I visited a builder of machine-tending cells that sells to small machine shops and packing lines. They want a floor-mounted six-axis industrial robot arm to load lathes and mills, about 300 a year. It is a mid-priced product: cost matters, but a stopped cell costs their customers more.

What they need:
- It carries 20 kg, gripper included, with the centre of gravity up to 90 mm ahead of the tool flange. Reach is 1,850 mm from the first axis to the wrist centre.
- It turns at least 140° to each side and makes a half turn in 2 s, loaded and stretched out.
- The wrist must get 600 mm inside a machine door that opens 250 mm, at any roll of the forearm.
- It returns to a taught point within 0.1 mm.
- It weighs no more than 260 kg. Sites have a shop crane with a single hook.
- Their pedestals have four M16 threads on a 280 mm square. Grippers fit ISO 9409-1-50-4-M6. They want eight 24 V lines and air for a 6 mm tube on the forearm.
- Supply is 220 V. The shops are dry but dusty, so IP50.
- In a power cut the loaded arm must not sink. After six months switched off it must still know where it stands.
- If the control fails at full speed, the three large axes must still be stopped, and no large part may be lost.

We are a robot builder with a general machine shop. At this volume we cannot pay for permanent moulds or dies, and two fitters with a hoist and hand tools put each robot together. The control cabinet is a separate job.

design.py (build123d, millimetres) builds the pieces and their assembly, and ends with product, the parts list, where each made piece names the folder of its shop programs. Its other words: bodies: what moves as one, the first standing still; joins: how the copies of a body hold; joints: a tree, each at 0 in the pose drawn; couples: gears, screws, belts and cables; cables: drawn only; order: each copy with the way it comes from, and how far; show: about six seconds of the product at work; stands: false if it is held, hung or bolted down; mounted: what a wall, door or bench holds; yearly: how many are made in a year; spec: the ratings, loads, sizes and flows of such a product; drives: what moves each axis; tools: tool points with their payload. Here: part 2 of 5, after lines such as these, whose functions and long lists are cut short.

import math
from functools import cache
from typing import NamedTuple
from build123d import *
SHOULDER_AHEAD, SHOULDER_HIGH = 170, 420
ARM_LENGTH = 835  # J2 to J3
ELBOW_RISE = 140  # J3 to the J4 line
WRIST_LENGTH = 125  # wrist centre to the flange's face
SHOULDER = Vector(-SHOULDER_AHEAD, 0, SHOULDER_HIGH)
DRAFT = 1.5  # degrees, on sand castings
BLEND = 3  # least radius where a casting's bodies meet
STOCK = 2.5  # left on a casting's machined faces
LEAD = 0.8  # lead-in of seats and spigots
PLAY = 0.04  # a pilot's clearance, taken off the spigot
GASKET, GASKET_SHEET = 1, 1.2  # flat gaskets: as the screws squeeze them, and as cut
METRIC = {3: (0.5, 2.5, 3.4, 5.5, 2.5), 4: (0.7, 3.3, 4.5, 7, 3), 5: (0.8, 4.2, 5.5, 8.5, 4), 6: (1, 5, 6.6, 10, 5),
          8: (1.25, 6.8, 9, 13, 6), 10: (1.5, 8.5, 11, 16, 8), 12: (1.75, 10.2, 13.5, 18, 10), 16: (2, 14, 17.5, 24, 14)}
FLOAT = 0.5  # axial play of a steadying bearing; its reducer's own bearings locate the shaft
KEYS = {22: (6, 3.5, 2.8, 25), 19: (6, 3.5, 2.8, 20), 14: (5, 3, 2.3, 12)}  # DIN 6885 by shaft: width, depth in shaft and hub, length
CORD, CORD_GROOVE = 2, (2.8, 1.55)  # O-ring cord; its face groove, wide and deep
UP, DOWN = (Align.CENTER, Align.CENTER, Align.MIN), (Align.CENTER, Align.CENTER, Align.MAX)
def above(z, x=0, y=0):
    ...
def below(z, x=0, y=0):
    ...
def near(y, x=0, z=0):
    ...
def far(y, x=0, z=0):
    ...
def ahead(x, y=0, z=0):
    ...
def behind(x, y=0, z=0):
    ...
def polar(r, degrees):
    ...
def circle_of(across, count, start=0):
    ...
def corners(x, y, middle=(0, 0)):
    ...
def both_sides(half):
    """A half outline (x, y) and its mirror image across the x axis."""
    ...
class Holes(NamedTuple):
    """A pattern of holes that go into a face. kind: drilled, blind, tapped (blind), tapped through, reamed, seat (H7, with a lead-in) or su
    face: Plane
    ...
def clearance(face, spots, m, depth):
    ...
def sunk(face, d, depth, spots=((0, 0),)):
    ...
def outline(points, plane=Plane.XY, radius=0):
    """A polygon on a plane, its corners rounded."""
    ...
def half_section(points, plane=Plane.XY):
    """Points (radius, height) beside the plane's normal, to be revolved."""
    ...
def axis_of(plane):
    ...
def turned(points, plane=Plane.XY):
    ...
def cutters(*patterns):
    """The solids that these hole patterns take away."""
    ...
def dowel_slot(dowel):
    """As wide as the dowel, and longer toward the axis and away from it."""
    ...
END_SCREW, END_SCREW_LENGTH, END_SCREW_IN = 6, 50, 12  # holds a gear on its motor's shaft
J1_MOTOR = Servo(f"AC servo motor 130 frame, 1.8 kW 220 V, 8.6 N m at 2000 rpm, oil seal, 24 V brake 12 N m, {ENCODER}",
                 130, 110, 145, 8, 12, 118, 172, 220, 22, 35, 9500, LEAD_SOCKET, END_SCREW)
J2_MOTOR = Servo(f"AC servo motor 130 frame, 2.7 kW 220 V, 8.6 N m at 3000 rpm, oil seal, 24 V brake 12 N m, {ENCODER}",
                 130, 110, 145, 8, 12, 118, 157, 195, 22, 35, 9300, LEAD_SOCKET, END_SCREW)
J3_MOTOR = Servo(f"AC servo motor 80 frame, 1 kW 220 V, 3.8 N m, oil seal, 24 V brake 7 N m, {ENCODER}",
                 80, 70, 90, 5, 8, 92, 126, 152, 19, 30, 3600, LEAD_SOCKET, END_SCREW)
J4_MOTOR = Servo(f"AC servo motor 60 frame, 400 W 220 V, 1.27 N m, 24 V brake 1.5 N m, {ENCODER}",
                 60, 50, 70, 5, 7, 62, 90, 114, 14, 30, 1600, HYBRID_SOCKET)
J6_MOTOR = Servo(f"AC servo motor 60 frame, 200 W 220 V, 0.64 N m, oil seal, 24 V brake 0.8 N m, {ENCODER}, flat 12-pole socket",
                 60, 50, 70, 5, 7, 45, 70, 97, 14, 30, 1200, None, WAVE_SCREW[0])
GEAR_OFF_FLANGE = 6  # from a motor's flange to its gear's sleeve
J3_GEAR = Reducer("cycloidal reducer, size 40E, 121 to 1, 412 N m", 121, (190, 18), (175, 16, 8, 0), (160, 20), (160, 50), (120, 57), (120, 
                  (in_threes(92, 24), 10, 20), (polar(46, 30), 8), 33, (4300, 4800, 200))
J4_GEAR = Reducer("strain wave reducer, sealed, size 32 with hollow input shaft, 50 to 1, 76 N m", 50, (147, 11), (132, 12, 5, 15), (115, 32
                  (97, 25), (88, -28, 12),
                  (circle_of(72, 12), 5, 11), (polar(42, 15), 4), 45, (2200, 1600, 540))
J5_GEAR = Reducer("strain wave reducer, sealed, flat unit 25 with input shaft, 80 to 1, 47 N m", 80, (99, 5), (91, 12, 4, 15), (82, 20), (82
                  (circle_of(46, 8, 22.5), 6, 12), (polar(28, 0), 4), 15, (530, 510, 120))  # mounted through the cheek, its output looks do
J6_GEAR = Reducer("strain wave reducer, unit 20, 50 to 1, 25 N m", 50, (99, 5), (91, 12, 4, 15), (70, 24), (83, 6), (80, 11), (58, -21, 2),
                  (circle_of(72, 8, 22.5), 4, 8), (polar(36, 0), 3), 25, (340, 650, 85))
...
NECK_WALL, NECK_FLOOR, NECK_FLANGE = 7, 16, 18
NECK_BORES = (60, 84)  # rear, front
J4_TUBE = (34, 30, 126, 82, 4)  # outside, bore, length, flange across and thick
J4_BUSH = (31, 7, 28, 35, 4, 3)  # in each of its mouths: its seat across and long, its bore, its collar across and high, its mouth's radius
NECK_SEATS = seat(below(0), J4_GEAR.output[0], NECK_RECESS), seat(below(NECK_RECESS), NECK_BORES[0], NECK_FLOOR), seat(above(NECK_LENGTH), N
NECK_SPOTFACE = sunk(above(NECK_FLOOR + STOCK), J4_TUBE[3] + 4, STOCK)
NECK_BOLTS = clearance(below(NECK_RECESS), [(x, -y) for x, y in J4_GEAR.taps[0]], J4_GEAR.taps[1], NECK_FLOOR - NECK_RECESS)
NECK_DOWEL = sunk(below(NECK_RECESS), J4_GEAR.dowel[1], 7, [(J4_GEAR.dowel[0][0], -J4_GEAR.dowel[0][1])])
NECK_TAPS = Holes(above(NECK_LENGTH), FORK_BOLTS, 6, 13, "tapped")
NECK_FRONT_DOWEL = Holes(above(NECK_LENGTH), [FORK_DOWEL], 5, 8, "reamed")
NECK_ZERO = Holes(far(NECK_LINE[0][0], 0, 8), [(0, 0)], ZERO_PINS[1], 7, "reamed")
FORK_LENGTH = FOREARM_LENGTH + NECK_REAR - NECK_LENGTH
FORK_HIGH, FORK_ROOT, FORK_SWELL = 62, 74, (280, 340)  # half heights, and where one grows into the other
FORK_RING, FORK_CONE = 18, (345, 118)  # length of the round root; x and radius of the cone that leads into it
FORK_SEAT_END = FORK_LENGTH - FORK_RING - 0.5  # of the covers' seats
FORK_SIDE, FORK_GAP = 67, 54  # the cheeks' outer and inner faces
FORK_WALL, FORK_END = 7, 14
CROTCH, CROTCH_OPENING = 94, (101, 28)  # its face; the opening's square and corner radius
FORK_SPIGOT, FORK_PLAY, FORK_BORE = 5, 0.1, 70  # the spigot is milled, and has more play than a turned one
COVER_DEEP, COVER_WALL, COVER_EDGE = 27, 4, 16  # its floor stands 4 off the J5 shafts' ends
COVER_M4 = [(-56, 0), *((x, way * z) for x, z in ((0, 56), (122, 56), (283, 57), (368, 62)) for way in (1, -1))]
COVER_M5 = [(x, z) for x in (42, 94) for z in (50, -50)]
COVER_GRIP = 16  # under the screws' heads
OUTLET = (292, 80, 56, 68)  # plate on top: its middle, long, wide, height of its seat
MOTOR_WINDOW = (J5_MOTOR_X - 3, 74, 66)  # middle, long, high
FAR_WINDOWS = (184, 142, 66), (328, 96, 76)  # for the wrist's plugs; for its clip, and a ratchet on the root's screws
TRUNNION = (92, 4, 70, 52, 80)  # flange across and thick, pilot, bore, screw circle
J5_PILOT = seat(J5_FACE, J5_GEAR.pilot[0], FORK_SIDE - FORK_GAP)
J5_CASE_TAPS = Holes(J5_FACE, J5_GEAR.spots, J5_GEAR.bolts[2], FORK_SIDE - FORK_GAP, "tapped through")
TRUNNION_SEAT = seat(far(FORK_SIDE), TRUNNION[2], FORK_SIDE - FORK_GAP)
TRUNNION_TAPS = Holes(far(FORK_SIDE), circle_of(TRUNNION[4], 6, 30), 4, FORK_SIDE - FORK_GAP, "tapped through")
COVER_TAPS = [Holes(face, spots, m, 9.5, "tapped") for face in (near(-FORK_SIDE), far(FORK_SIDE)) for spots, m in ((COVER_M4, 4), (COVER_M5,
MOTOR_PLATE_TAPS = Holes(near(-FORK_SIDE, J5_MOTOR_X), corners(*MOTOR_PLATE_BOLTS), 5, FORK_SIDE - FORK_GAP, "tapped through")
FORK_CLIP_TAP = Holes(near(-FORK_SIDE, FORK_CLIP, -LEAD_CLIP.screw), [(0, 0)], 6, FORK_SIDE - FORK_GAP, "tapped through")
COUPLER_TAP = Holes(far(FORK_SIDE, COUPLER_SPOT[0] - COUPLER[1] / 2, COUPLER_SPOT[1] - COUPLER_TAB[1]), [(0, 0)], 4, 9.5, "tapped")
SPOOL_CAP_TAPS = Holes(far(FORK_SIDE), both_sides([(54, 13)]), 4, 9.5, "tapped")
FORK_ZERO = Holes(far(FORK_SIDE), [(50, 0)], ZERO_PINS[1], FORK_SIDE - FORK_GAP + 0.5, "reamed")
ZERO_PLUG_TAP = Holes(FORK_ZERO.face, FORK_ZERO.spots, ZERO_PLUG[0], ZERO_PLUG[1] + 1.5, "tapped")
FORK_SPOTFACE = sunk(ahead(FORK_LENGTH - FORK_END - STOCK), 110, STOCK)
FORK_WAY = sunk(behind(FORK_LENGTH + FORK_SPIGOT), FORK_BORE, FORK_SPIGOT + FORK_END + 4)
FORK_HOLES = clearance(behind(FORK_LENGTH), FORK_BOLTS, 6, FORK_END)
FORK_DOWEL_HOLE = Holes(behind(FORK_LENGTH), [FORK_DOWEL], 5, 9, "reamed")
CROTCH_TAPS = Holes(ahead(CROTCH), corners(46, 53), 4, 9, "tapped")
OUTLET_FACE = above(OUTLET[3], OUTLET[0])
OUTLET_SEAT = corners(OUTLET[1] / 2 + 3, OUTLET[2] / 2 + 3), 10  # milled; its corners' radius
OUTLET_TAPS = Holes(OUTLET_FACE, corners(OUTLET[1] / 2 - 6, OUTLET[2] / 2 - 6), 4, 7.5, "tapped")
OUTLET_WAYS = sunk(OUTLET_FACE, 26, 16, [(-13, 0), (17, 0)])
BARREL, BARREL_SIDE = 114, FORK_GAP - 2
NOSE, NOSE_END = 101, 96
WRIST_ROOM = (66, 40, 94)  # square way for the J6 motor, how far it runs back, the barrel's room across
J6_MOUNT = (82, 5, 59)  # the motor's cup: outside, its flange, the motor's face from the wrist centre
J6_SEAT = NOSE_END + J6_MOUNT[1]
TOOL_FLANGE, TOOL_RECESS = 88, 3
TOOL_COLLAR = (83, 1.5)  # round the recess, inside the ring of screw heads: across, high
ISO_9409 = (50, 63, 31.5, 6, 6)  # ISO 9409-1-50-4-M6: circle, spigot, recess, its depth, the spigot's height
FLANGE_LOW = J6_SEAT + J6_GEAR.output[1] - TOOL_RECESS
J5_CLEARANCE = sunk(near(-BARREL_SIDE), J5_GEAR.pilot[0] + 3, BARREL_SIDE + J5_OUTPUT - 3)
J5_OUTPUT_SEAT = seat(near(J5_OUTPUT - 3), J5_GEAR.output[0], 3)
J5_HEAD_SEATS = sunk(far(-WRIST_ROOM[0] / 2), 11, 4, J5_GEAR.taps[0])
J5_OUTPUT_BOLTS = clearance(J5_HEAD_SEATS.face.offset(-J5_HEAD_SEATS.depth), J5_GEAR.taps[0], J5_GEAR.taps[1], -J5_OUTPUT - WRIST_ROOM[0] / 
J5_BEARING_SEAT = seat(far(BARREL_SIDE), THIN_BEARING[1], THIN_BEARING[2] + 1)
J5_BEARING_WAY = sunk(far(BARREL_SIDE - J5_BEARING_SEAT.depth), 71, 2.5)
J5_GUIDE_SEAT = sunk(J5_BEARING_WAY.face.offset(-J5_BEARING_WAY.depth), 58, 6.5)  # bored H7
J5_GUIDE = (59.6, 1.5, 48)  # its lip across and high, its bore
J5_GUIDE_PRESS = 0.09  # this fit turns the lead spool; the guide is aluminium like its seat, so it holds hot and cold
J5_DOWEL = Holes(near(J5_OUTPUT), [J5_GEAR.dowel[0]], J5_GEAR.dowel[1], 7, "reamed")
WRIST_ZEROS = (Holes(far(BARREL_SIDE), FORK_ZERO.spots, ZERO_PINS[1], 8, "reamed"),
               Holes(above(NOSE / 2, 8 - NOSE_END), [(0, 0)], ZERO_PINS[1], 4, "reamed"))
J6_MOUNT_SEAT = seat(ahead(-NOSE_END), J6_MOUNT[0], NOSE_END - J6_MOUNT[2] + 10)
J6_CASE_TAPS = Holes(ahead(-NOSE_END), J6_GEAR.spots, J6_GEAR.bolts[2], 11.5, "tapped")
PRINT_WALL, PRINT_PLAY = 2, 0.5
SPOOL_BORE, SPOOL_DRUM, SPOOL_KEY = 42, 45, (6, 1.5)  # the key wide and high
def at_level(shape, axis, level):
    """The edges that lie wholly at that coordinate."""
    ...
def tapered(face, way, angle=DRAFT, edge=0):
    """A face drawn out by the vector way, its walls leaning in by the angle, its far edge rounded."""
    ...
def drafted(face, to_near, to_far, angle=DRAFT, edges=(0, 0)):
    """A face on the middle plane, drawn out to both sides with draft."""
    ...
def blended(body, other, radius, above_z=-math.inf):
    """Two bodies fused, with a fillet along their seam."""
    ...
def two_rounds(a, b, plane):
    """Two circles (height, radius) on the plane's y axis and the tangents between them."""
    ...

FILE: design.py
def stop_rib(stop):
    """About its joint, with draft along x. Its foot runs into the hub; its back and its ends run out into the arm through radii and sloping toes."""
    (inner, outer), (root, foot, lean, toe, radius), up = stop.span, STOP_RIB, polar(1, stop.toward)[1]
    heel, run = outer + (foot - stop.tip) * math.tan(math.radians(lean)), (root - foot) / math.tan(math.radians(toe))
    section = [(stop.tip, inner), (stop.tip, outer), (foot, heel), (root, heel + run), (root, inner / 2), (foot, inner / 2), (foot, inner)]
    with BuildPart() as rib:
        with BuildSketch(behind(0), mode=Mode.PRIVATE) as middle:
            add(outline([(-y, up * z) for y, z in section]))
            fillet(middle.vertices().filter_by(lambda v: v.X > -root), radius)
        add([tapered(middle.sketch.face(), (way * ARM_ENDS[0], 0, 0)) for way in (-1, 1)])
        for end in map(stop.end, (-1, 1)):
            with BuildSketch(Plane(end.origin - Vector(0, foot - stop.plane, 0), end.z_dir, end.z_dir.cross(Vector(0, 1, 0)))) as step:
                add(outline([(0, 0), (3 * run, 3 * (foot - root)), (3 * run, foot), (0, foot)]))
                fillet(step.vertices().sort_by_distance((0, 0))[0], radius)
            extrude(amount=2 * outer, both=True, mode=Mode.SUBTRACT)
    return rib.part


def stop_lug(face):
    """About J3: a lug that a buffer's face meets squarely. It rises from inside the elbow's wall, and its back slopes."""
    (along, across, slope, _), lean = STOP_LUG, math.tan(math.radians(DRAFT))
    tip, root = across / 2, face.origin.Y + LUG_PAD_FACE  # from the buffer's axis
    back = along + (tip - root) * math.tan(math.radians(slope))
    with BuildPart() as lug:
        with BuildSketch(Plane(face.origin, face.z_dir, face.z_dir.cross(Vector(0, -1, 0)))):
            add(outline([(root * lean, root), (back, root), (along, tip), (tip * lean, tip)]))
        extrude(amount=across / 2 - root * lean, both=True)
        draft(lug.faces().filter_by(Axis((0, 0, 0), face.y_dir)), near(face.origin.Y - root), DRAFT)
        fillet([e for e in lug.edges() if e.center().Y < -LUG_PAD_FACE - 1], BLEND)
    return lug.part


def zero_boss(spot, to_near, to_far):
    """About its joint: a rib on a drum's rim, for the zero pin's hole."""
    with BuildSketch(Plane.XZ) as side:
        SlotCenterPoint(Vector(spot) - Vector(spot).normalized() * ZERO_BOSS / 4, spot, ZERO_BOSS)
    return drafted(side.sketch.face(), to_near, to_far)


def column_section(wall, low, high):
    top, knee, middle, foot = [(r - wall, z) for r, z in COLUMN]
    with BuildSketch(Plane.XZ) as section:
        with BuildLine():
            Polyline(foot, (foot[0], low), (0, low), (0, high), (top[0], high), knee)
            ThreePointArc(knee, middle, foot)
        make_face()
    return section.sketch


def gusset():
    """The pair of ribs beside an anchor's pocket, along +x."""
    with BuildPart() as ribs:
        add(tapered(outline(both_sides(GUSSET_PLAN), above(FOOT_HIGH - 5)), (0, 0, 70), 5))
        with BuildSketch(Plane.XZ) as side:
            Polygon(*reversed(GUSSET_SIDE), align=None)
            fillet(side.vertices().sort_by_distance(GUSSET_SIDE[2])[0], 14)
        extrude(amount=FOOT, both=True, mode=Mode.INTERSECT)
        fillet([e for e in ribs.edges() if e.center().Z > FOOT_HIGH + 2 and e.center().X > GUSSET_PLAN[0][0] + 10 and abs((e % 0.5).Y) < 0.9], 3)
        with BuildSketch(above(FOOT_HIGH - 6), mode=Mode.PRIVATE) as pocket:
            with Locations((ANCHOR_SQUARE / math.sqrt(2) + ANCHOR_POCKET / 2, 0)):
                SlotCenterToCenter(ANCHOR_POCKET, ANCHOR_POCKET - 4)
        add(tapered(pocket.sketch.face(), (0, 0, 70), -5), mode=Mode.SUBTRACT)
    return ribs.part


@cache
def base_skin():
    edge = FOOT - FOOT_CORNER
    with BuildPart() as box:
        add(tapered(outline(both_sides([*BOX_PLAN[:-1], (BOX_BACK + 20, BOX_PLAN[-1][1])]), above(FOOT_RELIEF), 10), (0, 0, BOX_HIGH - FOOT_RELIEF)))
        fillet(at_level(box.part, Axis.Z, BOX_HIGH), 3)
        split(bisect_by=behind(BOX_BACK), keep=Keep.BOTTOM)
    column = Solid.revolve(column_section(0, FOOT_RELIEF, BASE_HIGH).face(), 360, Axis.Z)
    for angle in (135, 225):  # gussets at the two front anchors
        column = blended(column, gusset().rotate(Axis.Z, angle), BASE_BLENDS[0], FOOT_HIGH - 1)
    plate = tapered(outline(both_sides([(-FOOT, edge), (-edge, FOOT), (edge, FOOT), (FOOT, edge)]), above(FOOT_RELIEF), 8), (0, 0, FOOT_HIGH - FOOT_RELIEF), 2, 3)
    with BuildPart() as base:
        add(blended(plate + column, box.part, BASE_BLENDS[1], FOOT_HIGH + 1))
        with Locations(*(Rot(Z=90 * k) for k in range(4))):  # foot pads
            add(Solid.extrude(outline([(FOOT_PAD, FOOT - 2), (FOOT_PAD, FOOT_PAD + 22), (FOOT_PAD + 22, FOOT_PAD), (FOOT - 2, FOOT_PAD), (FOOT - 2, edge - 1),
                                       (edge - 1, FOOT - 2)]), (0, 0, FOOT_RELIEF)))
    return base.part


def base_pad():
    with BuildPart() as pad:
        with BuildSketch(BASE_PAD_TAPS.face):
            RectangleRounded(*BASE_PAD[:2], 6)
        extrude(amount=-14)
    return pad.part


@cache
def base_room():
    plan = [(60, BOX_PLAN[0][1] - BOX_WALL), (BOX_PLAN[1][0] + 5, BOX_PLAN[0][1] - BOX_WALL), (BOX_PLAN[2][0] + 5, BOX_PLAN[2][1] - BOX_WALL - 2),
            (BOX_BACK - 15, BOX_PLAN[2][1] - BOX_WALL - 2)]
    with BuildPart() as box:
        extrude(outline(both_sides(plan), above(BOX_FLOOR), 8), BOX_CEILING - BOX_FLOOR)
        extrude(outline(corners(J1_WELL.d / 2 + 16, FOOT), above(J1_UNDERSIDE - STOCK)), 20, mode=Mode.SUBTRACT)
    with BuildPart() as room:
        revolve(column_section(BASE_WALL, -20, J1_UNDERSIDE - STOCK), Axis.Z)
        fillet(at_level(room.part, Axis.Z, J1_UNDERSIDE - STOCK), 5)
        add(box.part)
        with BuildSketch(behind(BOX_BACK - 25, 0, BOX_MIDDLE)):
            RectangleRounded(*BOX_OPENING, 8)
        extrude(amount=50)
    return room.part


@cache
def turret_skin():
    x, z, r = -SHOULDER_AHEAD, SHOULDER_HIGH, HOUSING / 2
    toe = Vector(LEG_FOOT[0][0] - x, LEG_FOOT[0][1] - z)
    touch = polar(r, math.degrees(math.atan2(toe.Y, toe.X) - math.acos(r / toe.length)))
    heel = polar(r, -15)
    with BuildSketch(Plane.XZ) as drum:  # the shoulder's drum on its leg
        with BuildLine():
            Polyline((x + touch[0], z + touch[1]), *LEG_FOOT, (x + heel[0], z + heel[1]))
            ThreePointArc((x + heel[0], z + heel[1]), (x, z + r), (x + touch[0], z + touch[1]))
        make_face()
        with Locations(Vector(x, z) + Vector(SHOULDER_DOG_SPOTS[0])):
            Circle(SHOULDER_BOSS / 2)
        fillet(drum.vertices().filter_by(lambda v: v.X > x), 12)
    leg = drafted(drum.sketch.face(), HOUSING_NEAR, HOUSING_FAR, edges=(3, 6))
    with BuildSketch(Plane.XZ) as side:
        Polygon(*WEB, align=None)
        for corner, radius in zip(WEB, (8, 8, 60, 60, 8, 8)):
            fillet(side.vertices().sort_by_distance(corner)[0], radius)
    web = drafted(side.sketch.face(), WEB_NEAR, HOUSING_FAR - 1, edges=(5, 5))
    arch = drafted(outline([(ARCH[0], DISC_RIM), (ARCH[1], DISC_RIM), (ARCH[1], ARCH[2]), (ARCH[0], ARCH[2])], Plane.XZ, 28), WEB_NEAR + 2, WEB_NEAR, -3)
    side = J1_MOTOR.frame / 2 + 3
    bx, by, across = CONDUIT_BOSS
    with BuildPart() as deck:  # the J1 motor's pad and the conduit's boss
        extrude(outline([(-side - 5, 0), (side + 5, 0), (side, J1_MOTOR_OFF + side), (-side, J1_MOTOR_OFF + side)], above(DISC_LOW), 10), DECK)
        with BuildSketch(above(DISC_RIM - 2, bx)):
            with Locations((0, by)):
                Circle(across / 2)
            Polygon((-across / 2, by), (across / 2, by), (across / 2 + 3, 0), (-across / 2 - 3, 0), align=None)
        extrude(amount=DECK)
        extrude(outline([(DECK_CAST[0][0], 0), (DECK_CAST[2][0], 0), *reversed(DECK_CAST)], Plane.YZ), DISC, both=True, mode=Mode.INTERSECT)
    with BuildPart() as cone:
        with BuildSketch(Plane.XZ) as section:
            Polygon(*TURRET_SIDE, align=None)
            fillet([section.vertices().sort_by_distance(bend)[0] for bend in TURRET_SIDE[-3:-1]], TURRET_BLENDS[0])
        revolve(axis=Axis.Z)
    with BuildPart() as turret:
        add([blended(cone.part, body, radius) for body, radius in zip((leg, deck.part), TURRET_BLENDS[1:])])
        add(web - arch)
        add(turned([(0, DISC_LOW + 2), (DISC / 2 - 4, DISC_LOW + 2), (DISC / 2 - 4, 250), (0, 250)]) & Solid.make_box(DISC / 4, HOUSING_NEAR + 10, DECK,
                Plane((-DISC / 2, 4 - HOUSING_NEAR, 0))))  # under the leg
        front, back, half, top = DOG_BOSS
        boss = drafted(outline([(-front, DISC_LOW - 10), (-back, DISC_LOW - 10), (-back, top), (-front, top)], Plane.XZ, 6), half, half, edges=(4, 4))
        add(split(boss, above(DISC_LOW), mode=Mode.PRIVATE))
        with Locations(SHOULDER):
            add(zero_boss(ZERO_SPOTS[0], HOUSING_NEAR, HOUSING_FAR))
    return turret.part


@cache
def turret_rooms():
    """The J1 gear room with the way for the pinion, the room behind the J2 reducer, and the pocket in the leg."""
    with BuildPart() as gears:
        revolve(half_section(GEAR_ROOM), Axis.Z)
        fillet([e for e in gears.edges().filter_by(GeomType.CIRCLE) if e.center().Z > 220 and e.radius > 52], 4)
        revolve(half_section([(0, WHEEL_LOW - 6 - DECK), (24, WHEEL_LOW - 6 - DECK), (24, -42), (30, -12), (J1_MOTOR.pilot / 2 - 10, -7), (J1_MOTOR.pilot / 2 - 10, 24),
                              (0, 24)], J1_MOTOR_FACE), axis_of(J1_MOTOR_FACE))
    r, back, hole = J2_PILOT.d / 2 - STOCK, J2_SEAT - J2_MOTOR_SEAT + J2_WALL, J2_MOTOR.pilot / 2 - STOCK
    well, recess, floor = J2_MOTOR_WELL.d / 2 - STOCK, J2_RECESS.d / 2 - STOCK, J2_SEAT - J2_MOTOR_SEAT - STOCK
    shoulder = turned([(0, 50), (recess - 1, 50), (recess, J2_RECESS.depth), (recess, STOCK), (r, STOCK), (r, back + 4), (r - 4, back), (hole, back), (hole, floor),
                       (well, floor), (well, J2_SEAT - HOUSING_FAR), (well - 1, J2_SEAT - HOUSING_FAR - 25), (0, J2_SEAT - HOUSING_FAR - 25)], J2_FACE)
    x, z, long, wide, slant, floor = LEG_POCKET
    with BuildSketch(near(HOUSING_FAR + 16, x, z)) as mouth:
        SlotOverall(long, wide, slant)
    return gears.part, shoulder, tapered(mouth.sketch.face(), (0, floor - HOUSING_FAR - 16, 0), 1, 8)


def arm_outline(inset):
    """Both ends and the waisted flanks that touch them."""
    (r1, r2), flank = (r - inset for r in ARM_ENDS), ARM_FLANK + inset
    z = ((flank + r1) ** 2 - (flank + r2) ** 2 + ARM_LENGTH**2) / (2 * ARM_LENGTH)
    centre, top = Vector(math.sqrt((flank + r1) ** 2 - z * z), z), Vector(0, ARM_LENGTH)
    a, b = centre.normalized() * r1, top + (centre - top).normalized() * r2
    with BuildSketch(Plane.XZ) as side:
        with BuildLine():
            ThreePointArc(a, (centre.X - flank, z), b)
            ThreePointArc(b, (0, ARM_LENGTH + r2), (-b.X, b.Y))
            ThreePointArc((-b.X, b.Y), (flank - centre.X, z), (-a.X, a.Y))
            ThreePointArc((-a.X, a.Y), (0, -r1), a)
        make_face()
    return side.sketch


def arm_body(inset):
    """The bowed, crowned beam; with an inset, the room in it."""
    half, crown = ARM_ENDS[0] + 10, ARM_CROWN - inset
    sag = crown - math.sqrt(crown**2 - half**2)
    out, inner = inset - ARM_OUT, -inset - ARM_IN
    pivot = Axis((0, ARM_BOW - ARM_OUT, ARM_LENGTH / 2), (1, 0, 0))
    with BuildSketch(above(ARM_LENGTH / 2)) as outer:
        with BuildLine():
            Spline((-half, out + sag), (0, out), (half, out + sag))
            Polyline((half, out + sag), (half, 0), (-half, 0), (-half, out + sag))
        make_face()
    with BuildSketch(above(-2 * half)) as inside:
        with BuildLine():
            ThreePointArc((-half, inner - sag), (0, inner), (half, inner - sag))
            Polyline((half, inner - sag), (half, -2 * ARM_OUT), (-half, -2 * ARM_OUT), (-half, inner - sag))
        make_face()
    with BuildPart() as beam:
        extrude(inside.sketch, ARM_LENGTH + 4 * half, dir=(0, 0, 1))
        revolve(outer.sketch.rotate(pivot, -30), pivot, 60, mode=Mode.INTERSECT)
        extrude(arm_outline(inset), ARM_OUT + 10, dir=(0, -1, 0), mode=Mode.INTERSECT)
        for kind, radius in zip((lambda f: f.geom_type != GeomType.CYLINDER, lambda f: f.geom_type == GeomType.CYLINDER and abs(f.center().X) < 1), ARM_EDGE):
            fillet(beam.faces().filter_by(kind).sort_by(SortBy.AREA)[-1].edges(), radius - inset * 0.6)
    return beam.part


@cache
def arm_skin():
    x, z = ARM_PAD[0] / 2, ARM_PAD[1] / 2
    with BuildPart() as arm:
        add(arm_body(0))
        for plane, radius in zip(HUB_FACES, ARM_ENDS):
            with Locations(plane):
                Cylinder(radius - 4, 36, align=DOWN)
            fillet(arm.edges(Select.NEW), BLEND)
        for taps in ARM_PAD_TAPS:  # accessory pads, their long sides bowed for draft
            with BuildSketch(taps.face) as pad:
                with BuildLine():
                    for way in (1, -1):
                        ThreePointArc((-way * x, way * (z - 1)), (0, way * z), (way * x, way * (z - 1)))
                        Line((way * x, z - 1), (way * x, 1 - z))
                make_face()
                fillet(pad.vertices(), 8)
            extrude(amount=-14)
            fillet(arm.edges(Select.NEW), BLEND)
        inside = extrude(arm_outline(ARM_EDGE[1] / 2), ARM_OUT, dir=(0, -1, 0), mode=Mode.PRIVATE)
        add([stop_rib(stop).moved(hub) & inside for hub, stop in zip(AT_HUBS, ARM_STOPS)])
    return arm.part


@cache
def arm_room():
    with BuildPart() as room:
        add(arm_body(ARM_WALL))
        for ends in OVALS:
            extrude(two_rounds(*ends, near(-HUB_FLOOR - STOCK)), ARM_OUT - HUB_FLOOR, dir=(0, -1, 0))
        with BuildSketch(near(-BRACKET_BOSS)):  # bosses for the conduit's brackets
            for a, b in (BRACKET_TAPS.spots[:2], BRACKET_TAPS.spots[2:]):
                with Locations((CLIP_X, (a[1] + b[1]) / 2)):
                    RectangleRounded(BRACKET[0] + 4, abs(a[1] - b[1]) + 22, 6)
        extrude(amount=-12, mode=Mode.SUBTRACT)
    return room.part


def elbow_box(inset):
    """The housing over the elbow: flat in front and below, round along its top and back."""
    with BuildSketch(Plane.XZ) as side:
        with BuildLine():
            Polyline(ELBOW_BACK[2], (ELBOW_FRONT, ELBOW_LOW), (ELBOW_FRONT, ELBOW_TOP), ELBOW_BACK[0])
            ThreePointArc(*ELBOW_BACK)
        make_face()
        fillet(side.vertices().sort_by_distance(ELBOW_BACK[0])[0], 80)
        if inset:
            offset(amount=-inset, kind=Kind.INTERSECTION)
    halves = []
    for y in (inset - ELBOW_SIDE, ELBOW_SIDE - inset):
        half = tapered(side.sketch.face(), (0, y, 0))
        half = half.fillet(ELBOW_ROUND - inset, [e for e in at_level(half, Axis.Y, y) if e.center().Z > ELBOW_LOW + 20 and e.center().X > ELBOW_FRONT + 20])
        front = half.faces().sort_by(Axis.X)[0].edges()
        halves.append(half.fillet(BLEND if inset else ELBOW_EDGE, [e for e in front if abs(e.center().Y) > 1 and e.center().Z > ELBOW_LOW + 20]))
    return halves[0] + halves[1]


def elbow_drum():
    r = DRUM / 2
    with BuildSketch(Plane.XZ) as side:
        Circle(r)
        with Locations((ELBOW_FRONT + 6, ELBOW_LOW + 1)):
            Rectangle(-ELBOW_FRONT, 30, align=(Align.MIN, Align.MIN))
        fillet(side.vertices().sort_by_distance((-r, ELBOW_LOW - 10))[0], DRUM_BLEND)
        fillet(side.vertices().filter_by(lambda v: v.Y > ELBOW_LOW and v.X < ELBOW_FRONT + 7 or v.Y > ELBOW_LOW + 30), 10)
    return drafted(side.sketch.face(), ELBOW_SIDE, DRUM_FAR, edges=(0, 7))


def hatch_outline(grow, plane):
    return Face(outline(HATCH, plane, 14).outer_wire().offset_2d(grow)) if grow else outline(HATCH, plane, 14)


def snout():
    """It flares into the housing's front, and stays between its sides."""
    (x0, r0), (x1, r1) = SNOUT
    front = -ELBOW_FRONT - ELBOW_SIDE * math.tan(math.radians(DRAFT))
    flare = r0 + SNOUT_BLEND
    with BuildPart() as cone:
        with BuildSketch(ahead(0, 0, ELBOW_RISE) * Plane.XZ.location) as section:
            add(outline([(0, -x0), (flare, -x0), (flare, front), (r0, front), (r1, -x1), (0, -x1)]))
            fillet(section.vertices().sort_by_distance((r0, front))[0], SNOUT_BLEND)
        revolve(axis=axis_of(J4_FACE))
        Box(-4 * x1, 2 * r0, 4 * ELBOW_TOP, mode=Mode.INTERSECT)
    return cone.part


@cache
def elbow_skin():
    start, end, wide, high = ELBOW_PAD
    body = elbow_box(0) + elbow_drum()
    for face in ARM_STOPS[1].met:
        body = blended(body, stop_lug(face), STOP_LUG[3])
    with BuildPart() as elbow:
        add([body, snout()])
        with Locations(J3_FACE):
            Cylinder(J3_GEAR.flange[0] / 2 + 1, 6, align=DOWN)
        with Locations(INLET_FACE):
            Cylinder(INLET_FLANGE[0] / 2 + 1, 6, align=DOWN)
        add(tapered(hatch_outline(11, near(HATCH_FACE)), (0, -24, 0), -DRAFT))
        add(zero_boss(ZERO_SPOTS[1], ELBOW_SIDE, 1))
        x, z, long, tall, face = ELBOW_BLOCK
        add(tapered(outline(corners(long / 2, tall / 2, (x, z)), near(2 - ELBOW_SIDE), 3), (0, ELBOW_SIDE - 2 - face, 0), 5))
        add(drafted(outline(corners((end - start) / 2, 2 * high, ((start + end) / 2, ELBOW_TOP - high)), Plane.XZ, 2), wide / 2, wide / 2))
    return elbow.part

@cache
def elbow_rooms():
    """The room for the J4 drive with its two openings, and the room behind the J3 reducer with the motor's well."""
    bore, recess, deep = J4_PILOT.d / 2 - STOCK, J4_RECESS.d / 2 - STOCK, J4_PILOT.depth
    with BuildPart() as room:
        add(elbow_box(ELBOW_WALL))
        with Locations(far(DRUM_FAR + 3)):  # the drum's wall
            Cylinder(J3_MOTOR_WELL.d / 2 + ELBOW_WALL + 2, 2 * ELBOW_SIDE, align=DOWN, mode=Mode.SUBTRACT)
        with Locations(far(J3_MOTOR_SEAT - 6)):
            Cylinder(DRUM / 2 - 2, ELBOW_SIDE, align=DOWN, mode=Mode.SUBTRACT)
        with Locations(INLET_FACE):
            Cylinder(INLET_FLANGE[0] / 2 + 2, INLET_BORE.depth, align=DOWN, mode=Mode.SUBTRACT)
        for x, z, long, high in LUG_PADS:
            extrude(outline(corners(long, high, (x, z)), near(-LUG_PAD_FACE), 8), ELBOW_SIDE - LUG_PAD_FACE, mode=Mode.SUBTRACT)
        with Locations(ELBOW_PAD_FACE):
            Cylinder(EYE_BOSS[0] / 2, EYE_BOSS[1], align=DOWN, mode=Mode.SUBTRACT)
        add(tapered(Face(Wire.make_circle(J4_CLIP[1] / 2, J4_CLIP_TAP.face)), (0, LEAD_CLIP.high - ELBOW_SIDE, 0), -DRAFT), mode=Mode.SUBTRACT)  # the clip's post
        with BuildSketch(near(HATCH_FACE)):  # bosses for the cover's screws
            with Locations(*HATCH_BOLTS):
                Circle(7)
        extrude(amount=14, mode=Mode.SUBTRACT)
        extrude(hatch_outline(0, near(ELBOW_SIDE - 20)), 45, dir=(0, 1, 0))
        revolve(half_section([(0, 45), (recess, 42), (recess, STOCK), (bore, STOCK), (bore, -deep), (bore + 14, -deep), (bore + 16, J4_SEAT - ELBOW_FRONT - 14),
                              (0, J4_SEAT - ELBOW_FRONT - 14)], J4_FACE), axis_of(J4_FACE))
        for end, y in ((LEDGE_SEAT[1], LEDGE[1] + STOCK), (HATCH[0][0] - 0.5, ELBOW_SIDE)):  # the ledge, and its root in the snout's wall
            extrude(outline([(ELBOW_FRONT - 16, LEDGE[2]), (end, LEDGE[2]), (end, LEDGE[3]), (ELBOW_FRONT - 16, LEDGE[3])], near(y), 3), y - LEDGE[0], mode=Mode.SUBTRACT)
    r, back, hole, well = J3_PILOT.d / 2 - STOCK, J3_SEAT - J3_MOTOR_SEAT + J3_WALL, J3_MOTOR.pilot / 2 - STOCK, J3_MOTOR_WELL.d / 2
    floor = J3_SEAT - J3_MOTOR_SEAT - STOCK
    gear = turned([(0, 25), (r - 1, 25), (r, STOCK), (r, back + 2), (r - 2, back), (hole, back), (hole, floor), (well, floor), (well, J3_SEAT - DRUM_FAR),
                   (0, J3_SEAT - DRUM_FAR)], J3_FACE)
    return room.part, gear


def neck_section():
    with BuildSketch(Plane.XZ) as section:
        with BuildLine():
            ThreePointArc(*NECK_LINE[:3])
            ThreePointArc(*NECK_LINE[2:])
            Polyline(NECK_LINE[-1], (0, NECK_LENGTH), (0, 0), (NECK_LINE[0][0], 0), NECK_LINE[0])
        make_face()
    return section.sketch


def fork_outline(inset, plane):
    """Side view of the fork and its covers."""
    low, high = FORK_HIGH - inset, FORK_ROOT - inset
    with BuildSketch(plane) as side:
        with BuildLine():
            Polyline((0, low), (FORK_SWELL[0], low), (FORK_SWELL[1], high), (FORK_LENGTH, high), (FORK_LENGTH, -high), (FORK_SWELL[1], -high),
                     (FORK_SWELL[0], -low), (0, -low))
            ThreePointArc((0, -low), (-low, 0), (0, low))
        make_face()
        fillet(side.vertices().filter_by(lambda v: FORK_SWELL[0] - 1 < v.X < FORK_SWELL[1] + 1), 150)
    return side.sketch


def fork_cone(inset, end=FORK_LENGTH - FORK_RING):
    """What leads the square fork into its round root."""
    x, r = FORK_CONE
    root = NECK_LINE[-1][0] + (r - NECK_LINE[-1][0]) * (FORK_LENGTH - FORK_RING - end) / (FORK_LENGTH - FORK_RING - x)
    return turned([(0, -2 * FORK_HIGH), (r + 10, -2 * FORK_HIGH), (r + 10, x - 20), (r - inset, x), (root - inset, end), (0, end)], behind(0))


@cache
def fork_skin(side=FORK_SIDE):
    x, long, wide, high = OUTLET
    with BuildPart() as fork:
        extrude(fork_outline(0, Plane.XZ), side, both=True)
        add(fork_cone(0), mode=Mode.INTERSECT)
        revolve(half_section([(0, 0), (NECK_LINE[-1][0], 0), (NECK_LINE[-1][0], -FORK_RING), (FORK_HIGH, -FORK_RING - 2), (0, -FORK_RING - 2)],
                             behind(FORK_LENGTH)), Axis.X)
        add(tapered(outline(corners(long / 2 + 2, wide / 2 + 2, (x, 0)), above(FORK_HIGH - 1), 8), (0, 0, high - FORK_HIGH + 3), 5))
    return fork.part


@cache
def fork_room():
    """The hollow and its openings at both ends."""
    square, corner = CROTCH_OPENING
    with BuildPart() as room:
        extrude(fork_outline(FORK_WALL, Plane.XZ), FORK_GAP, both=True)
        fillet(at_level(room.part, Axis.Y, FORK_GAP) + at_level(room.part, Axis.Y, -FORK_GAP), 8)
        add(fork_cone(FORK_WALL + 7, FORK_LENGTH - FORK_END - STOCK), mode=Mode.INTERSECT)
        split(bisect_by=behind(CROTCH + FORK_END))
        extrude(outline(corners(OUTLET[1] / 2 + 2, OUTLET[2] / 2 + 2), OUTLET_FACE.offset(-13), 8), 20, mode=Mode.SUBTRACT)
        extrude(outline(corners(square / 2, square / 2), behind(CROTCH - 1), corner), FORK_END + 2)
        with Locations(behind(FORK_LENGTH - 2 * FORK_END)):
            Cylinder(FORK_BORE / 2 - STOCK, 2 * FORK_END + 30, align=UP)
    return room.part


@cache
def cover_skin(inset=0):
    """The near cover; with an inset, the room in it."""
    deep = COVER_DEEP - inset
    with BuildPart() as cover:
        add(tapered(fork_outline(inset, near(-FORK_SIDE - GASKET)).face(), (0, -deep, 0), 3))
        fillet(at_level(cover.part, Axis.Y, -FORK_SIDE - GASKET - deep), COVER_EDGE - inset)
        add(fork_cone(inset * 1.3, FORK_LENGTH - FORK_RING - 1 - inset * 2), mode=Mode.INTERSECT)
    return cover.part


@cache
def wrist_skin():
    with BuildPart() as wrist:
        with Locations(Plane.XZ):
            Cylinder(BARREL / 2, 2 * BARREL_SIDE)
        fillet(wrist.edges().filter_by(GeomType.CIRCLE), 4)
        with Locations(ahead(0)):
            Cylinder(NOSE / 2, NOSE_END, align=UP)
        fillet(wrist.edges(Select.NEW), BLEND)
    return wrist.part


@cache
def wrist_room():
    square, back, across = WRIST_ROOM
    mouth = NOSE_END - J6_MOUNT_SEAT.depth
    with BuildPart() as room:
        with Locations(Plane.XZ):
            Cylinder(across / 2, square)
        fillet(room.edges().filter_by(GeomType.CIRCLE), 4)
        extrude(outline(corners(square / 2, square / 2), ahead(back - 10), 12), back - 10 + mouth + 2 * STOCK)
        with Locations(ahead(-mouth - STOCK)):
            Cylinder(J6_MOUNT[0] / 2 - STOCK, J6_MOUNT_SEAT.depth + 22, align=UP)
        with Locations(far(0)):
            Cylinder(J5_GUIDE_SEAT.d / 2 - STOCK, BARREL_SIDE + 22, align=UP)
    return room.part


# ================================================================ castings
def make_base():
    with BuildPart() as base:
        add([base_skin(), base_pad()])
        add(base_room(), mode=Mode.SUBTRACT)
        for holes in ([J1_WELL, J1_UNDERFACE, ANCHOR_SEATS, BASE_COVER_RECESS], [J1_RING_SEAT, J1_DRAIN_RING_SEAT],
                      [BASE_COVER_TAPS, J1_TUBE_SEAT, J1_TUBE_TAPS, J1_OUTPUT_BOLTS, ANCHORS, FLOOR_DOWELS, STOP_TAPS, STOP_DOWEL, EARTH_TAP, EARTH_LEAD_TAP,
                       BASE_CLIP_TAP, BASE_PAD_TAPS, PANEL_TAPS, BASE_ZERO, J1_DRAIN_TAP, J1_DRAIN_WAYS[0]], [J1_DRAIN_WAYS[1]]):
            add(cutters(*holes), mode=Mode.SUBTRACT)
        extrude(dowel_slot(J1_DOWEL), -J1_DOWEL.depth, mode=Mode.SUBTRACT)
    return base.part


def deck_seats():
    """The milled seats of the J1 motor and the conduit's clip."""
    half, (bx, by, across) = J1_MOTOR.frame / 2 + 9, CONDUIT_BOSS
    return ([(-half, DECK_SEATS[0]), (half, DECK_SEATS[0]), (half, J1_MOTOR_OFF + half), (-half, J1_MOTOR_OFF + half)],
            [(bx - across / 2 - 2, DECK_SEATS[1]), (bx - across / 2 - 2, by - across / 2 - 1), (bx + across / 2 + 2, by - across / 2 - 1),
             (bx + across / 2 + 2, DECK_SEATS[1])])


def make_turret():
    with BuildPart() as turret:
        add(turret_skin())
        add(turret_rooms(), mode=Mode.SUBTRACT)
        for seat_outline in deck_seats():
            extrude(outline(seat_outline, above(DECK)), 6, mode=Mode.SUBTRACT)
        for holes in ([J1_PILOT, J1_BEARING_SEAT, J1_SEAL_SEAT, J2_RECESS, J2_MOTOR_WELL, J1_MOTOR_PILOT],
                      [J1_BEARING_RELIEF, J1_BUSH_SEAT, DOG_SOCKET, SHOULDER_SOCKETS, J2_PILOT, J2_MOTOR_PILOT],
                      [J1_TUBE_WAY, J1_CASE_TAPS, J1_MOTOR_TAPS, J2_CASE_TAPS, J2_MOTOR_TAPS, DOG_TAP, TURRET_CLIP_TAP, *WEB_CLIP_TAPS, J1_NIPPLE_TAP, *TURRET_ZEROS],
                      [J1_GREASE_WAY, *SHOULDER_DOG_TAPS]):
            add(cutters(*holes), mode=Mode.SUBTRACT)
    return turret.part


def make_upper_arm():
    with BuildPart() as arm:
        add(arm_skin())
        add(arm_room(), mode=Mode.SUBTRACT)
        add(cutters(*HUB_SEATS, *HUB_SPOTFACES), mode=Mode.SUBTRACT)
        add(cutters(*HUB_RING_SEATS[0], *HUB_RING_SEATS[1]), mode=Mode.SUBTRACT)
        add(cutters(*HUB_BOLTS, *HUB_NIPPLES, *HUB_DRAINS, *ARM_PAD_TAPS, BRACKET_TAPS, *BUFFER_TAPS, *ARM_ZEROS), mode=Mode.SUBTRACT)
        for dowel in HUB_DOWELS:
            extrude(dowel_slot(dowel), -dowel.depth, mode=Mode.SUBTRACT)
    return arm.part


def make_elbow():
    with BuildPart() as elbow:
        add(elbow_skin())
        add(elbow_rooms(), mode=Mode.SUBTRACT)
        extrude(outline([(LEDGE_SEAT[0], LEDGE[2] - 1), (LEDGE_SEAT[1] + 1, LEDGE[2] - 1), (LEDGE_SEAT[1] + 1, LEDGE[3] + 1), (LEDGE_SEAT[0], LEDGE[3] + 1)],
                        near(LEDGE[1])), -STOCK, mode=Mode.SUBTRACT)
        for holes in ([J3_PILOT, J3_MOTOR_WELL, J4_RECESS, INLET_BORE, EYE_SEAT], [J3_MOTOR_PILOT, J4_PILOT],
                      [J3_CASE_TAPS, J3_MOTOR_TAPS, J4_CASE_TAPS, INLET_TAPS, HATCH_TAPS, LEDGE_TAPS, J4_CLIP_TAP, EYE_TAP, ELBOW_PAD_TAPS, ELBOW_SIDE_TAPS,
                       *ELBOW_ZEROS]):
            add(cutters(*holes), mode=Mode.SUBTRACT)
    return elbow.part


def neck_room():
    line = [(r - NECK_WALL - 1, z) for r, z in NECK_LINE]
    rear, front = (d / 2 - STOCK for d in NECK_BORES)
    floor, flange = NECK_FLOOR + STOCK, NECK_LENGTH - NECK_FLANGE
    with BuildPart() as room:
        revolve(half_section([(0, -25), (rear, -25), (rear, floor), (line[0][0] - 4, floor), *line[1:4], (line[3][0] + 3, flange), (front, flange),
                              (front, NECK_LENGTH + 25), (0, NECK_LENGTH + 25)]), Axis.Z)
        fillet([e for e in room.edges().filter_by(GeomType.CIRCLE) if e.radius > line[3][0] + 1 and e.center().Z != line[1][1]], 5)
    return room.part


def make_neck():
    with BuildPart() as neck:
        revolve(neck_section(), Axis.Z)
        add(neck_room(), mode=Mode.SUBTRACT)
        add(cutters(*NECK_SEATS[::2], NECK_SPOTFACE), mode=Mode.SUBTRACT)
        add(cutters(NECK_SEATS[1], NECK_BOLTS, NECK_TAPS, NECK_FRONT_DOWEL, NECK_ZERO), mode=Mode.SUBTRACT)
        extrude(dowel_slot(NECK_DOWEL), -NECK_DOWEL.depth, mode=Mode.SUBTRACT)
    return neck.part


def fork_gap():
    """The gap between the cheeks."""
    return Solid.extrude(outline(corners(FORK_HIGH + 20, FORK_GAP), above(-FORK_ROOT, CROTCH - FORK_HIGH - 20), 0), (0, 0, 2 * FORK_ROOT))


def fork_windows():
    """Side openings: for the J5 motor in the near wall, for the wiring in the far one."""
    return [outline(corners(long / 2, high / 2), face(way * FORK_SIDE, x), 10)
            for face, way, (x, long, high) in ((near, -1, MOTOR_WINDOW), *((far, 1, window) for window in FAR_WINDOWS))]


def make_fork():
    r = (NECK_BORES[1] - FORK_PLAY) / 2
    with BuildPart() as fork:
        add(fork_skin())
        revolve(half_section([(0, 0), (r, 0), (r, FORK_SPIGOT - LEAD), (r - LEAD, FORK_SPIGOT), (0, FORK_SPIGOT)], behind(FORK_LENGTH)), Axis.X)
        add([fork_room(), fork_gap()], mode=Mode.SUBTRACT)
        extrude(outline(OUTLET_SEAT[0], OUTLET_FACE, OUTLET_SEAT[1]), FORK_ROOT - OUTLET[3], mode=Mode.SUBTRACT)
        with Locations(near(-FORK_SIDE, FORK_SEAT_END), far(FORK_SIDE, FORK_SEAT_END)):
            Box(FORK_RING, 2 * FORK_ROOT, FORK_RING, align=(Align.MAX, Align.CENTER, Align.MIN), mode=Mode.SUBTRACT)
        for window in fork_windows():
            extrude(window, -(FORK_SIDE - FORK_GAP + 1), mode=Mode.SUBTRACT)
        add(cutters(J5_PILOT, TRUNNION_SEAT, OUTLET_WAYS, FORK_WAY), mode=Mode.SUBTRACT)
        add(cutters(FORK_SPOTFACE), mode=Mode.SUBTRACT)
        add(cutters(J5_CASE_TAPS, TRUNNION_TAPS, *COVER_TAPS, MOTOR_PLATE_TAPS, FORK_HOLES, FORK_DOWEL_HOLE, CROTCH_TAPS, OUTLET_TAPS, FORK_CLIP_TAP,
                    COUPLER_TAP, SPOOL_CAP_TAPS, FORK_ZERO), mode=Mode.SUBTRACT)
        add(cutters(ZERO_PLUG_TAP), mode=Mode.SUBTRACT)
    return fork.part


COVER_SEAT = near(-FORK_SIDE - GASKET - COVER_GRIP)
COVER_BOLTS = [clearance(COVER_SEAT, spots, m, COVER_GRIP) for spots, m in ((COVER_M4, 4), (COVER_M5, 5))]
COVER_RELIEF = sunk(far(-FORK_SIDE - GASKET), J5_GEAR.flange[0] + 4, 11)  # milled into three bosses, round the J5 reducer's flange and screws
COVER_SINKS = [sunk(COVER_SEAT.offset(COVER_DEEP - COVER_GRIP), 9.5, COVER_DEEP - COVER_GRIP, spots) for spots in (COVER_M4, COVER_M5)]


def cover_bosses(plane):
    """Round each screw, out to the wall."""
    with BuildSketch(plane) as bosses:
        for spots, across in ((COVER_M4, 11), (COVER_M5, 14)):
            for x, z in spots:
                with Locations((x, z)):
                    SlotCenterPoint((0, math.copysign(8, z)) if z else (-8, 0), (0, 0), across)
    return bosses.sketch


@cache
def cover_room():
    with BuildPart() as room:
        add(cover_skin(COVER_WALL))
        add([tapered(face, (0, -COVER_DEEP, 0), -2) for face in cover_bosses(near(-FORK_SIDE - GASKET)).faces()], mode=Mode.SUBTRACT)
    return room.part


def make_side_cover():
    with BuildPart() as cover:
        add(cover_skin())
        add(cover_room(), mode=Mode.SUBTRACT)
        add(cutters(COVER_RELIEF, *COVER_SINKS), mode=Mode.SUBTRACT)
        add(cutters(*COVER_BOLTS), mode=Mode.SUBTRACT)
    return cover.part


def make_wrist_body():
    with BuildPart() as wrist:
        add(wrist_skin())
        add(wrist_room(), mode=Mode.SUBTRACT)
        for holes in ([J5_CLEARANCE, J5_BEARING_SEAT, J6_MOUNT_SEAT, J5_HEAD_SEATS], [J5_OUTPUT_SEAT, J5_BEARING_WAY],
                      [J5_GUIDE_SEAT, J5_OUTPUT_BOLTS, J5_DOWEL, J6_CASE_TAPS, *WRIST_ZEROS]):
            add(cutters(*holes), mode=Mode.SUBTRACT)
    return wrist.part


# ================================================================ gears
def gear_section(teeth, plane):
    """Involute teeth, 20 degrees; one is centred on the plane's x axis."""
    pitch, pressure = MODULE * teeth / 2, math.radians(20)
    base, root, tip = pitch * math.cos(pressure), pitch - 1.25 * MODULE, pitch + MODULE

    def half_tooth(r):
        roll = math.acos(min(base / r, 1))
        return math.degrees((math.pi * MODULE / 2 - BACKLASH) / (2 * pitch) + math.tan(pressure) - pressure - math.tan(roll) + roll)

    start, step = max(base, root), 360 / teeth
    radii = [start + (tip - start) * (k / 4) ** 1.5 for k in range(5)]
    edges = []
    for middle in (k * step for k in range(teeth)):
        for way in (-1, 1):
            edges.append(Edge.make_spline([Vector(polar(r, middle + way * half_tooth(r))) for r in radii]))
            if root < base:
                edges.append(Edge.make_line(polar(root, middle + way * half_tooth(root)), polar(base, middle + way * half_tooth(root))))
        edges.append(Edge.make_three_point_arc(*(polar(tip, middle + way * half_tooth(tip)) for way in (-1, 0, 1))))
        edges.append(Edge.make_three_point_arc(*(polar(root, middle + step / 2 + way * (step / 2 - half_tooth(root))) for way in (-1, 0, 1))))
    return plane * Face(Wire(edges))


def hub_keyway(shaft, low, high):
    wide, _, deep, _ = KEYS[shaft]
    return Solid.make_box(shaft / 2 + deep, wide, high - low, Plane((0, -wide / 2, low)))


def end_screw_seat(motor):
    return END_SCREW_IN - END_SCREW_LENGTH - motor.shaft_length

def sleeve_bore(motor, end):
    """Inside of a gear on a motor's shaft, from its far end up: the end screw's seat and hole, the keyway's run-out and the bore."""
    r, floor, seat_z, hole = motor.shaft / 2, -motor.shaft_length, end_screw_seat(motor), METRIC[END_SCREW][2] / 2
    head = [(5.5, end), (5.5, seat_z)] if end < seat_z else []
    run_out = r + KEYS[motor.shaft][2] + 0.7
    return [*head, (hole, seat_z), (hole, floor), (run_out, floor), (run_out, floor + 3.15), (r, floor + 3.15), (r, -GEAR_OFF_FLANGE - LEAD),
            (r + LEAD, -GEAR_OFF_FLANGE)]


PINION_SLEEVE, PINION_NECK = (36, -41), 30  # across and its lower end, from the motor's flange; the neck lets the hob run out
PINION_LOW, PINION_HIGH = WHEEL_LOW - 3 - DECK, WHEEL_LOW + WHEEL_FACE + 4 - DECK


def pinion_profile():
    tip, (sleeve, step) = MODULE * (PINION_TEETH / 2 + 1), PINION_SLEEVE
    return sleeve_bore(J1_MOTOR, PINION_LOW) + [(sleeve / 2 - LEAD, -GEAR_OFF_FLANGE), (sleeve / 2, -GEAR_OFF_FLANGE - LEAD), (sleeve / 2, step), (PINION_NECK / 2, step),
                                                (PINION_NECK / 2, PINION_HIGH), (tip, PINION_HIGH), (tip, PINION_LOW + 1.5), (tip - 1.5, PINION_LOW)]


def tooth_gaps(teeth, low, high):
    ring = turned([(0, low), (MODULE * (teeth / 2 + 2), low), (MODULE * (teeth / 2 + 2), high), (0, high)])
    return ring - Solid.extrude(gear_section(teeth, above(low)), (0, 0, high - low))


def make_pinion():
    with BuildPart() as pinion:
        revolve(half_section(pinion_profile()), Axis.Z)
        add(tooth_gaps(PINION_TEETH, PINION_LOW, PINION_HIGH), mode=Mode.SUBTRACT)
        add(hub_keyway(J1_MOTOR.shaft, 1 - J1_MOTOR.shaft_length, 0), mode=Mode.SUBTRACT)
    return pinion.part


WHEEL_BORE, WHEEL_HUB, WHEEL_RECESS = 48, 66, 3.5
WHEEL_BOLTS = clearance(above(WHEEL_LOW + WHEEL_FACE), circle_of(J1_INPUT[4], 6), 6, WHEEL_FACE)


def centre_gear_profile():
    tip, top, journal, pilot = MODULE * (WHEEL_TEETH / 2 + 1), J1_BEARING_LOW + THIN_BEARING[2], THIN_BEARING[0] / 2, J1_INPUT[3] / 2
    return [(pilot + LEAD, WHEEL_LOW), (pilot, WHEEL_LOW + LEAD), (pilot, WHEEL_LOW + WHEEL_RECESS), (WHEEL_BORE / 2, WHEEL_LOW + WHEEL_RECESS), (WHEEL_BORE / 2, top),
            (journal - LEAD, top), (journal, top - LEAD), (journal, J1_BEARING_LOW - FLOAT), (WHEEL_HUB / 2, J1_BEARING_LOW - FLOAT),
            (WHEEL_HUB / 2, WHEEL_LOW + WHEEL_FACE),
            (tip - 1.5, WHEEL_LOW + WHEEL_FACE), (tip, WHEEL_LOW + WHEEL_FACE - 1.5), (tip, WHEEL_LOW)]


def make_centre_gear():
    with BuildPart() as gear:
        revolve(half_section(centre_gear_profile()), Axis.Z)
        add(tooth_gaps(WHEEL_TEETH, WHEEL_LOW, WHEEL_LOW + WHEEL_FACE), mode=Mode.SUBTRACT)
        add(cutters(WHEEL_BOLTS), mode=Mode.SUBTRACT)
    return gear.part


# ================================================================ turned pieces
def spigot(across, shoulder, end):
    """From its shoulder to its end: a spigot that slips into an H7 bore."""
    r, way = (across - PLAY) / 2, math.copysign(LEAD, end - shoulder)
    return [(r, shoulder), (r, end - way), (r - LEAD, end)]


def turned_piece(profile, *patterns):
    with BuildPart() as piece:
        revolve(half_section(profile), Axis.Z)
        for holes in patterns:
            add(cutters(holes), mode=Mode.SUBTRACT)
    return piece.part


J1_TUBE_GROOVE = (J1_UNDERSIDE + 8, 2.65)  # for its O-ring: height, width
J1_TUBE_BOLTS = clearance(below(J1_UNDERSIDE - J1_TUBE_FOOT[1]), J1_TUBE_TAPS.spots, 5, J1_TUBE_FOOT[1])


def j1_tube_profile():
    (outside, bore, top), (flange, thick, pilot, _), (z, wide) = J1_TUBE, J1_TUBE_FOOT, J1_TUBE_GROOVE
    shoulder, *end = spigot(pilot, J1_UNDERSIDE, J1_FLOOR - 1)
    root, low = pilot / 2 - 0.75 * CORD, J1_UNDERSIDE - thick
    return [(bore / 2 + 2, low), (flange / 2, low), (flange / 2, J1_UNDERSIDE), shoulder, (shoulder[0], z), (root, z), (root, z + wide), (shoulder[0], z + wide), *end,
            (outside / 2, J1_FLOOR - 1), (outside / 2, top - 5), (outside / 2 - 1.7, top), (bore / 2 + 0.8, top), (bore / 2, top - 0.8), (bore / 2, low + 2)]


def make_j1_tube():
    return turned_piece(j1_tube_profile(), J1_TUBE_BOLTS)


PLASTIC_PRESS = 0.08  # an acetal bush is so much larger than its seat


def j1_bush_profile():
    (seat_d, shoulder, way, top, bore, low), rim = J1_BUSH, J1_TUBE[2] + 1
    r, collar, skirt = (seat_d + PLASTIC_PRESS) / 2, way / 2 - 0.2, J1_TUBE[1] / 2 - 0.5
    mouth, floor = J1_GROMMET[0] / 2, top - J1_GROMMET[1]
    return [(bore / 2 + 0.5, low), (skirt - 0.5, low), (skirt, low + 0.5), (skirt, rim), (r, rim), (r, shoulder - LEAD), (r - LEAD, shoulder), (collar, shoulder),
            (collar, top), (mouth + LEAD, top), (mouth, top - LEAD), (mouth, floor), (bore / 2, floor), (bore / 2, low + 2)]


def make_j1_bush():
    return turned_piece(j1_bush_profile())


J5_GUIDE_Y = J5_GUIDE_SEAT.face.origin.Y


def j5_guide_profile():
    """It fills the wrist's way for the J5 output screws, and carries the lead spool; its lip lies on z = 0."""
    lip, high, bore = J5_GUIDE
    r, low = (J5_GUIDE_SEAT.d + J5_GUIDE_PRESS) / 2, 1.5 - J5_GUIDE_SEAT.depth
    return [(bore / 2 + LEAD, low), (r - LEAD, low), (r, low + LEAD), (r, 0), (lip / 2, 0), (lip / 2, high), (bore / 2 + 0.4, high), (bore / 2, high - 0.4),
            (bore / 2, low + LEAD)]


J5_GUIDE_KEYWAY = J5_GUIDE[2] / 2 + SPOOL_KEY[1] + PRINT_PLAY  # its floor from the axis


def make_j5_guide():
    with BuildPart() as guide:
        revolve(half_section(j5_guide_profile()), Axis.Z)
        Box(J5_GUIDE_KEYWAY, SPOOL_KEY[0], 2 * J5_GUIDE_SEAT.depth, align=(Align.MIN, Align.CENTER, Align.CENTER), mode=Mode.SUBTRACT)
    return guide.part


J4_TUBE_BOLTS = clearance(above(J4_TUBE[4]), J4_GEAR.taps[0], J4_GEAR.taps[1], J4_TUBE[4])


def j4_tube_profile():
    (outside, bore, length, flange, thick), mouth, deep, edge = J4_TUBE, J4_BUSH[0] / 2, J4_BUSH[1] + 1, 0.3
    return [(mouth + edge, thick), (flange / 2, thick), (flange / 2, 0), *spigot(NECK_BORES[0], 0, -4), (outside / 2, -4), (outside / 2, edge - length),
            (outside / 2 - edge, -length), (mouth + edge, -length), (mouth, edge - length), (mouth, deep - length), (bore / 2, deep - length),
            (bore / 2, thick - deep), (mouth, thick - deep), (mouth, thick - edge)]


def make_j4_tube():
    return turned_piece(j4_tube_profile(), J4_TUBE_BOLTS)


def j4_bush_profile():
    """Its collar lies on z = 0; the last corner is its mouth, before it is rounded."""
    seat_d, long, bore, collar, high, _ = J4_BUSH
    r, edge = (seat_d + PLASTIC_PRESS) / 2, 0.5
    return [(bore / 2, edge - long), (bore / 2 + edge, -long), (r - edge, -long), (r, edge - long), (r, 0), (collar / 2, 0), (collar / 2, high), (bore / 2, high)]


def make_j4_bush():
    with BuildPart() as bush:
        revolve(half_section(j4_bush_profile()), Axis.Z)
        fillet(bush.faces().sort_by(Axis.Z)[-1].inner_wires().edges(), J4_BUSH[5])
    return bush.part


SPACER, PULLEY_PILOT = 60, (39, 2)  # outside; the pulley's recess across and deep
SPACER_LONG = J4_MOTOR_X - J4_MOTOR.pulley_off - PULLEY_WIDE - J4_SEAT - J4_INPUT[3]
SPACER_BOLTS = clearance(above(SPACER_LONG), circle_of(J4_INPUT[4], 6), 4, SPACER_LONG)


def spacer_profile():
    bore, socket, end = J4_INPUT[1] / 2, J4_INPUT[2] / 2, SPACER_LONG + PULLEY_PILOT[1] - 0.5
    return [(bore, 0), (socket, 0), (socket, LEAD - 3), (socket + LEAD, -3), (SPACER / 2, -3), (SPACER / 2, SPACER_LONG),
            *spigot(PULLEY_PILOT[0], SPACER_LONG, end), (bore, end)]


def make_pulley_spacer():
    return turned_piece(spacer_profile(), SPACER_BOLTS)


TRUNNION_BOLTS = clearance(above(TRUNNION[1]), TRUNNION_TAPS.spots, 4, TRUNNION[1])
J5_BEARING_Y = BARREL_SIDE - J5_BEARING_SEAT.depth


def trunnion_profile():
    flange, thick, pilot, bore, _ = TRUNNION
    end, journal = J5_BEARING_Y - FORK_SIDE, THIN_BEARING[0]
    shoulder, cheek = end + THIN_BEARING[2] + FLOAT, FORK_GAP - FORK_SIDE
    return [(bore / 2 + 2, thick), (flange / 2, thick), (flange / 2, 0), *spigot(pilot, 0, cheek), (journal / 2 + 2.5, cheek), (journal / 2 + 2.5, shoulder),
            (journal / 2, shoulder), (journal / 2, end + LEAD), (journal / 2 - LEAD, end), (bore / 2 + 2, end), (bore / 2, end + 2), (bore / 2, thick - 2)]


def make_trunnion():
    return turned_piece(trunnion_profile(), TRUNNION_BOLTS)


CUP_BOLTS = clearance(above(J6_SEAT), J6_GEAR.spots, J6_GEAR.bolts[2], J6_MOUNT[1])
CUP_TAPS = Holes(below(J6_MOUNT[2]), J6_MOTOR.bolts, J6_MOTOR.screw, 10.5, "tapped")


def motor_cup_profile():
    pilot, hole, floor, back = J6_GEAR.pilot[0] / 2, J6_MOTOR.pilot / 2, J6_SEAT - J6_GEAR.pilot[1] - 2, J6_MOUNT[2]
    return [(pilot + LEAD, J6_SEAT), (J6_GEAR.flange[0] / 2, J6_SEAT), (J6_GEAR.flange[0] / 2, NOSE_END), *spigot(J6_MOUNT[0], NOSE_END, back), (hole + LEAD, back),
            (hole, back + LEAD),
            (hole, floor), (pilot, floor), (pilot, J6_SEAT - LEAD)]


def make_motor_cup():
    return turned_piece(motor_cup_profile(), CUP_BOLTS, CUP_TAPS)


FLANGE_SEAT, FLANGE_RIM, FLANGE_GRIP = FLANGE_LOW + TOOL_RECESS, WRIST_LENGTH - ISO_9409[4], 3
FLANGE_SINKS = sunk(above(FLANGE_RIM), 8, FLANGE_RIM - FLANGE_SEAT - FLANGE_GRIP, J6_GEAR.taps[0])
FLANGE_BOLTS = clearance(above(FLANGE_SEAT + FLANGE_GRIP), J6_GEAR.taps[0], J6_GEAR.taps[1], FLANGE_GRIP)
FLANGE_DOWEL = sunk(above(FLANGE_RIM), J6_GEAR.dowel[1], FLANGE_RIM - FLANGE_SEAT, [J6_GEAR.dowel[0]])
TOOL_TAPS = Holes(above(WRIST_LENGTH), circle_of(ISO_9409[0], 4, 45), 6, WRIST_LENGTH - FLANGE_SEAT, "tapped through")
TOOL_DOWEL = Holes(above(WRIST_LENGTH), [polar(ISO_9409[0] / 2, 90)], 6, 7, "reamed")
FLANGE_ZERO = Holes(far(TOOL_FLANGE / 2, 0, FLANGE_RIM - 4.5), [(0, 0)], ZERO_PINS[1], 5, "reamed")


def tool_flange_profile():
    _, boss, recess, deep, _ = ISO_9409
    r, pilot, collar, back = TOOL_FLANGE / 2, J6_GEAR.output[0] / 2, TOOL_COLLAR[0] / 2, FLANGE_LOW + TOOL_COLLAR[1]
    return [(0, FLANGE_SEAT), (pilot, FLANGE_SEAT), (pilot, FLANGE_LOW + 0.5), (pilot + 0.5, FLANGE_LOW), (collar - 0.3, FLANGE_LOW), (collar, FLANGE_LOW + 0.3),
            (collar, back), (r - 1, back), (r, back + 1), (r, FLANGE_RIM - 1.5), (r - 1.5, FLANGE_RIM),
            *spigot(boss, FLANGE_RIM, WRIST_LENGTH), (recess / 2 + LEAD, WRIST_LENGTH), (recess / 2, WRIST_LENGTH - LEAD), (recess / 2, WRIST_LENGTH - deep),
            (0, WRIST_LENGTH - deep)]


def make_tool_flange():
    with BuildPart() as flange:
        add(turned_piece(tool_flange_profile(), FLANGE_SINKS, FLANGE_BOLTS, TOOL_TAPS, TOOL_DOWEL, FLANGE_ZERO))
        extrude(dowel_slot(FLANGE_DOWEL), -FLANGE_DOWEL.depth, mode=Mode.SUBTRACT)
    return flange.part
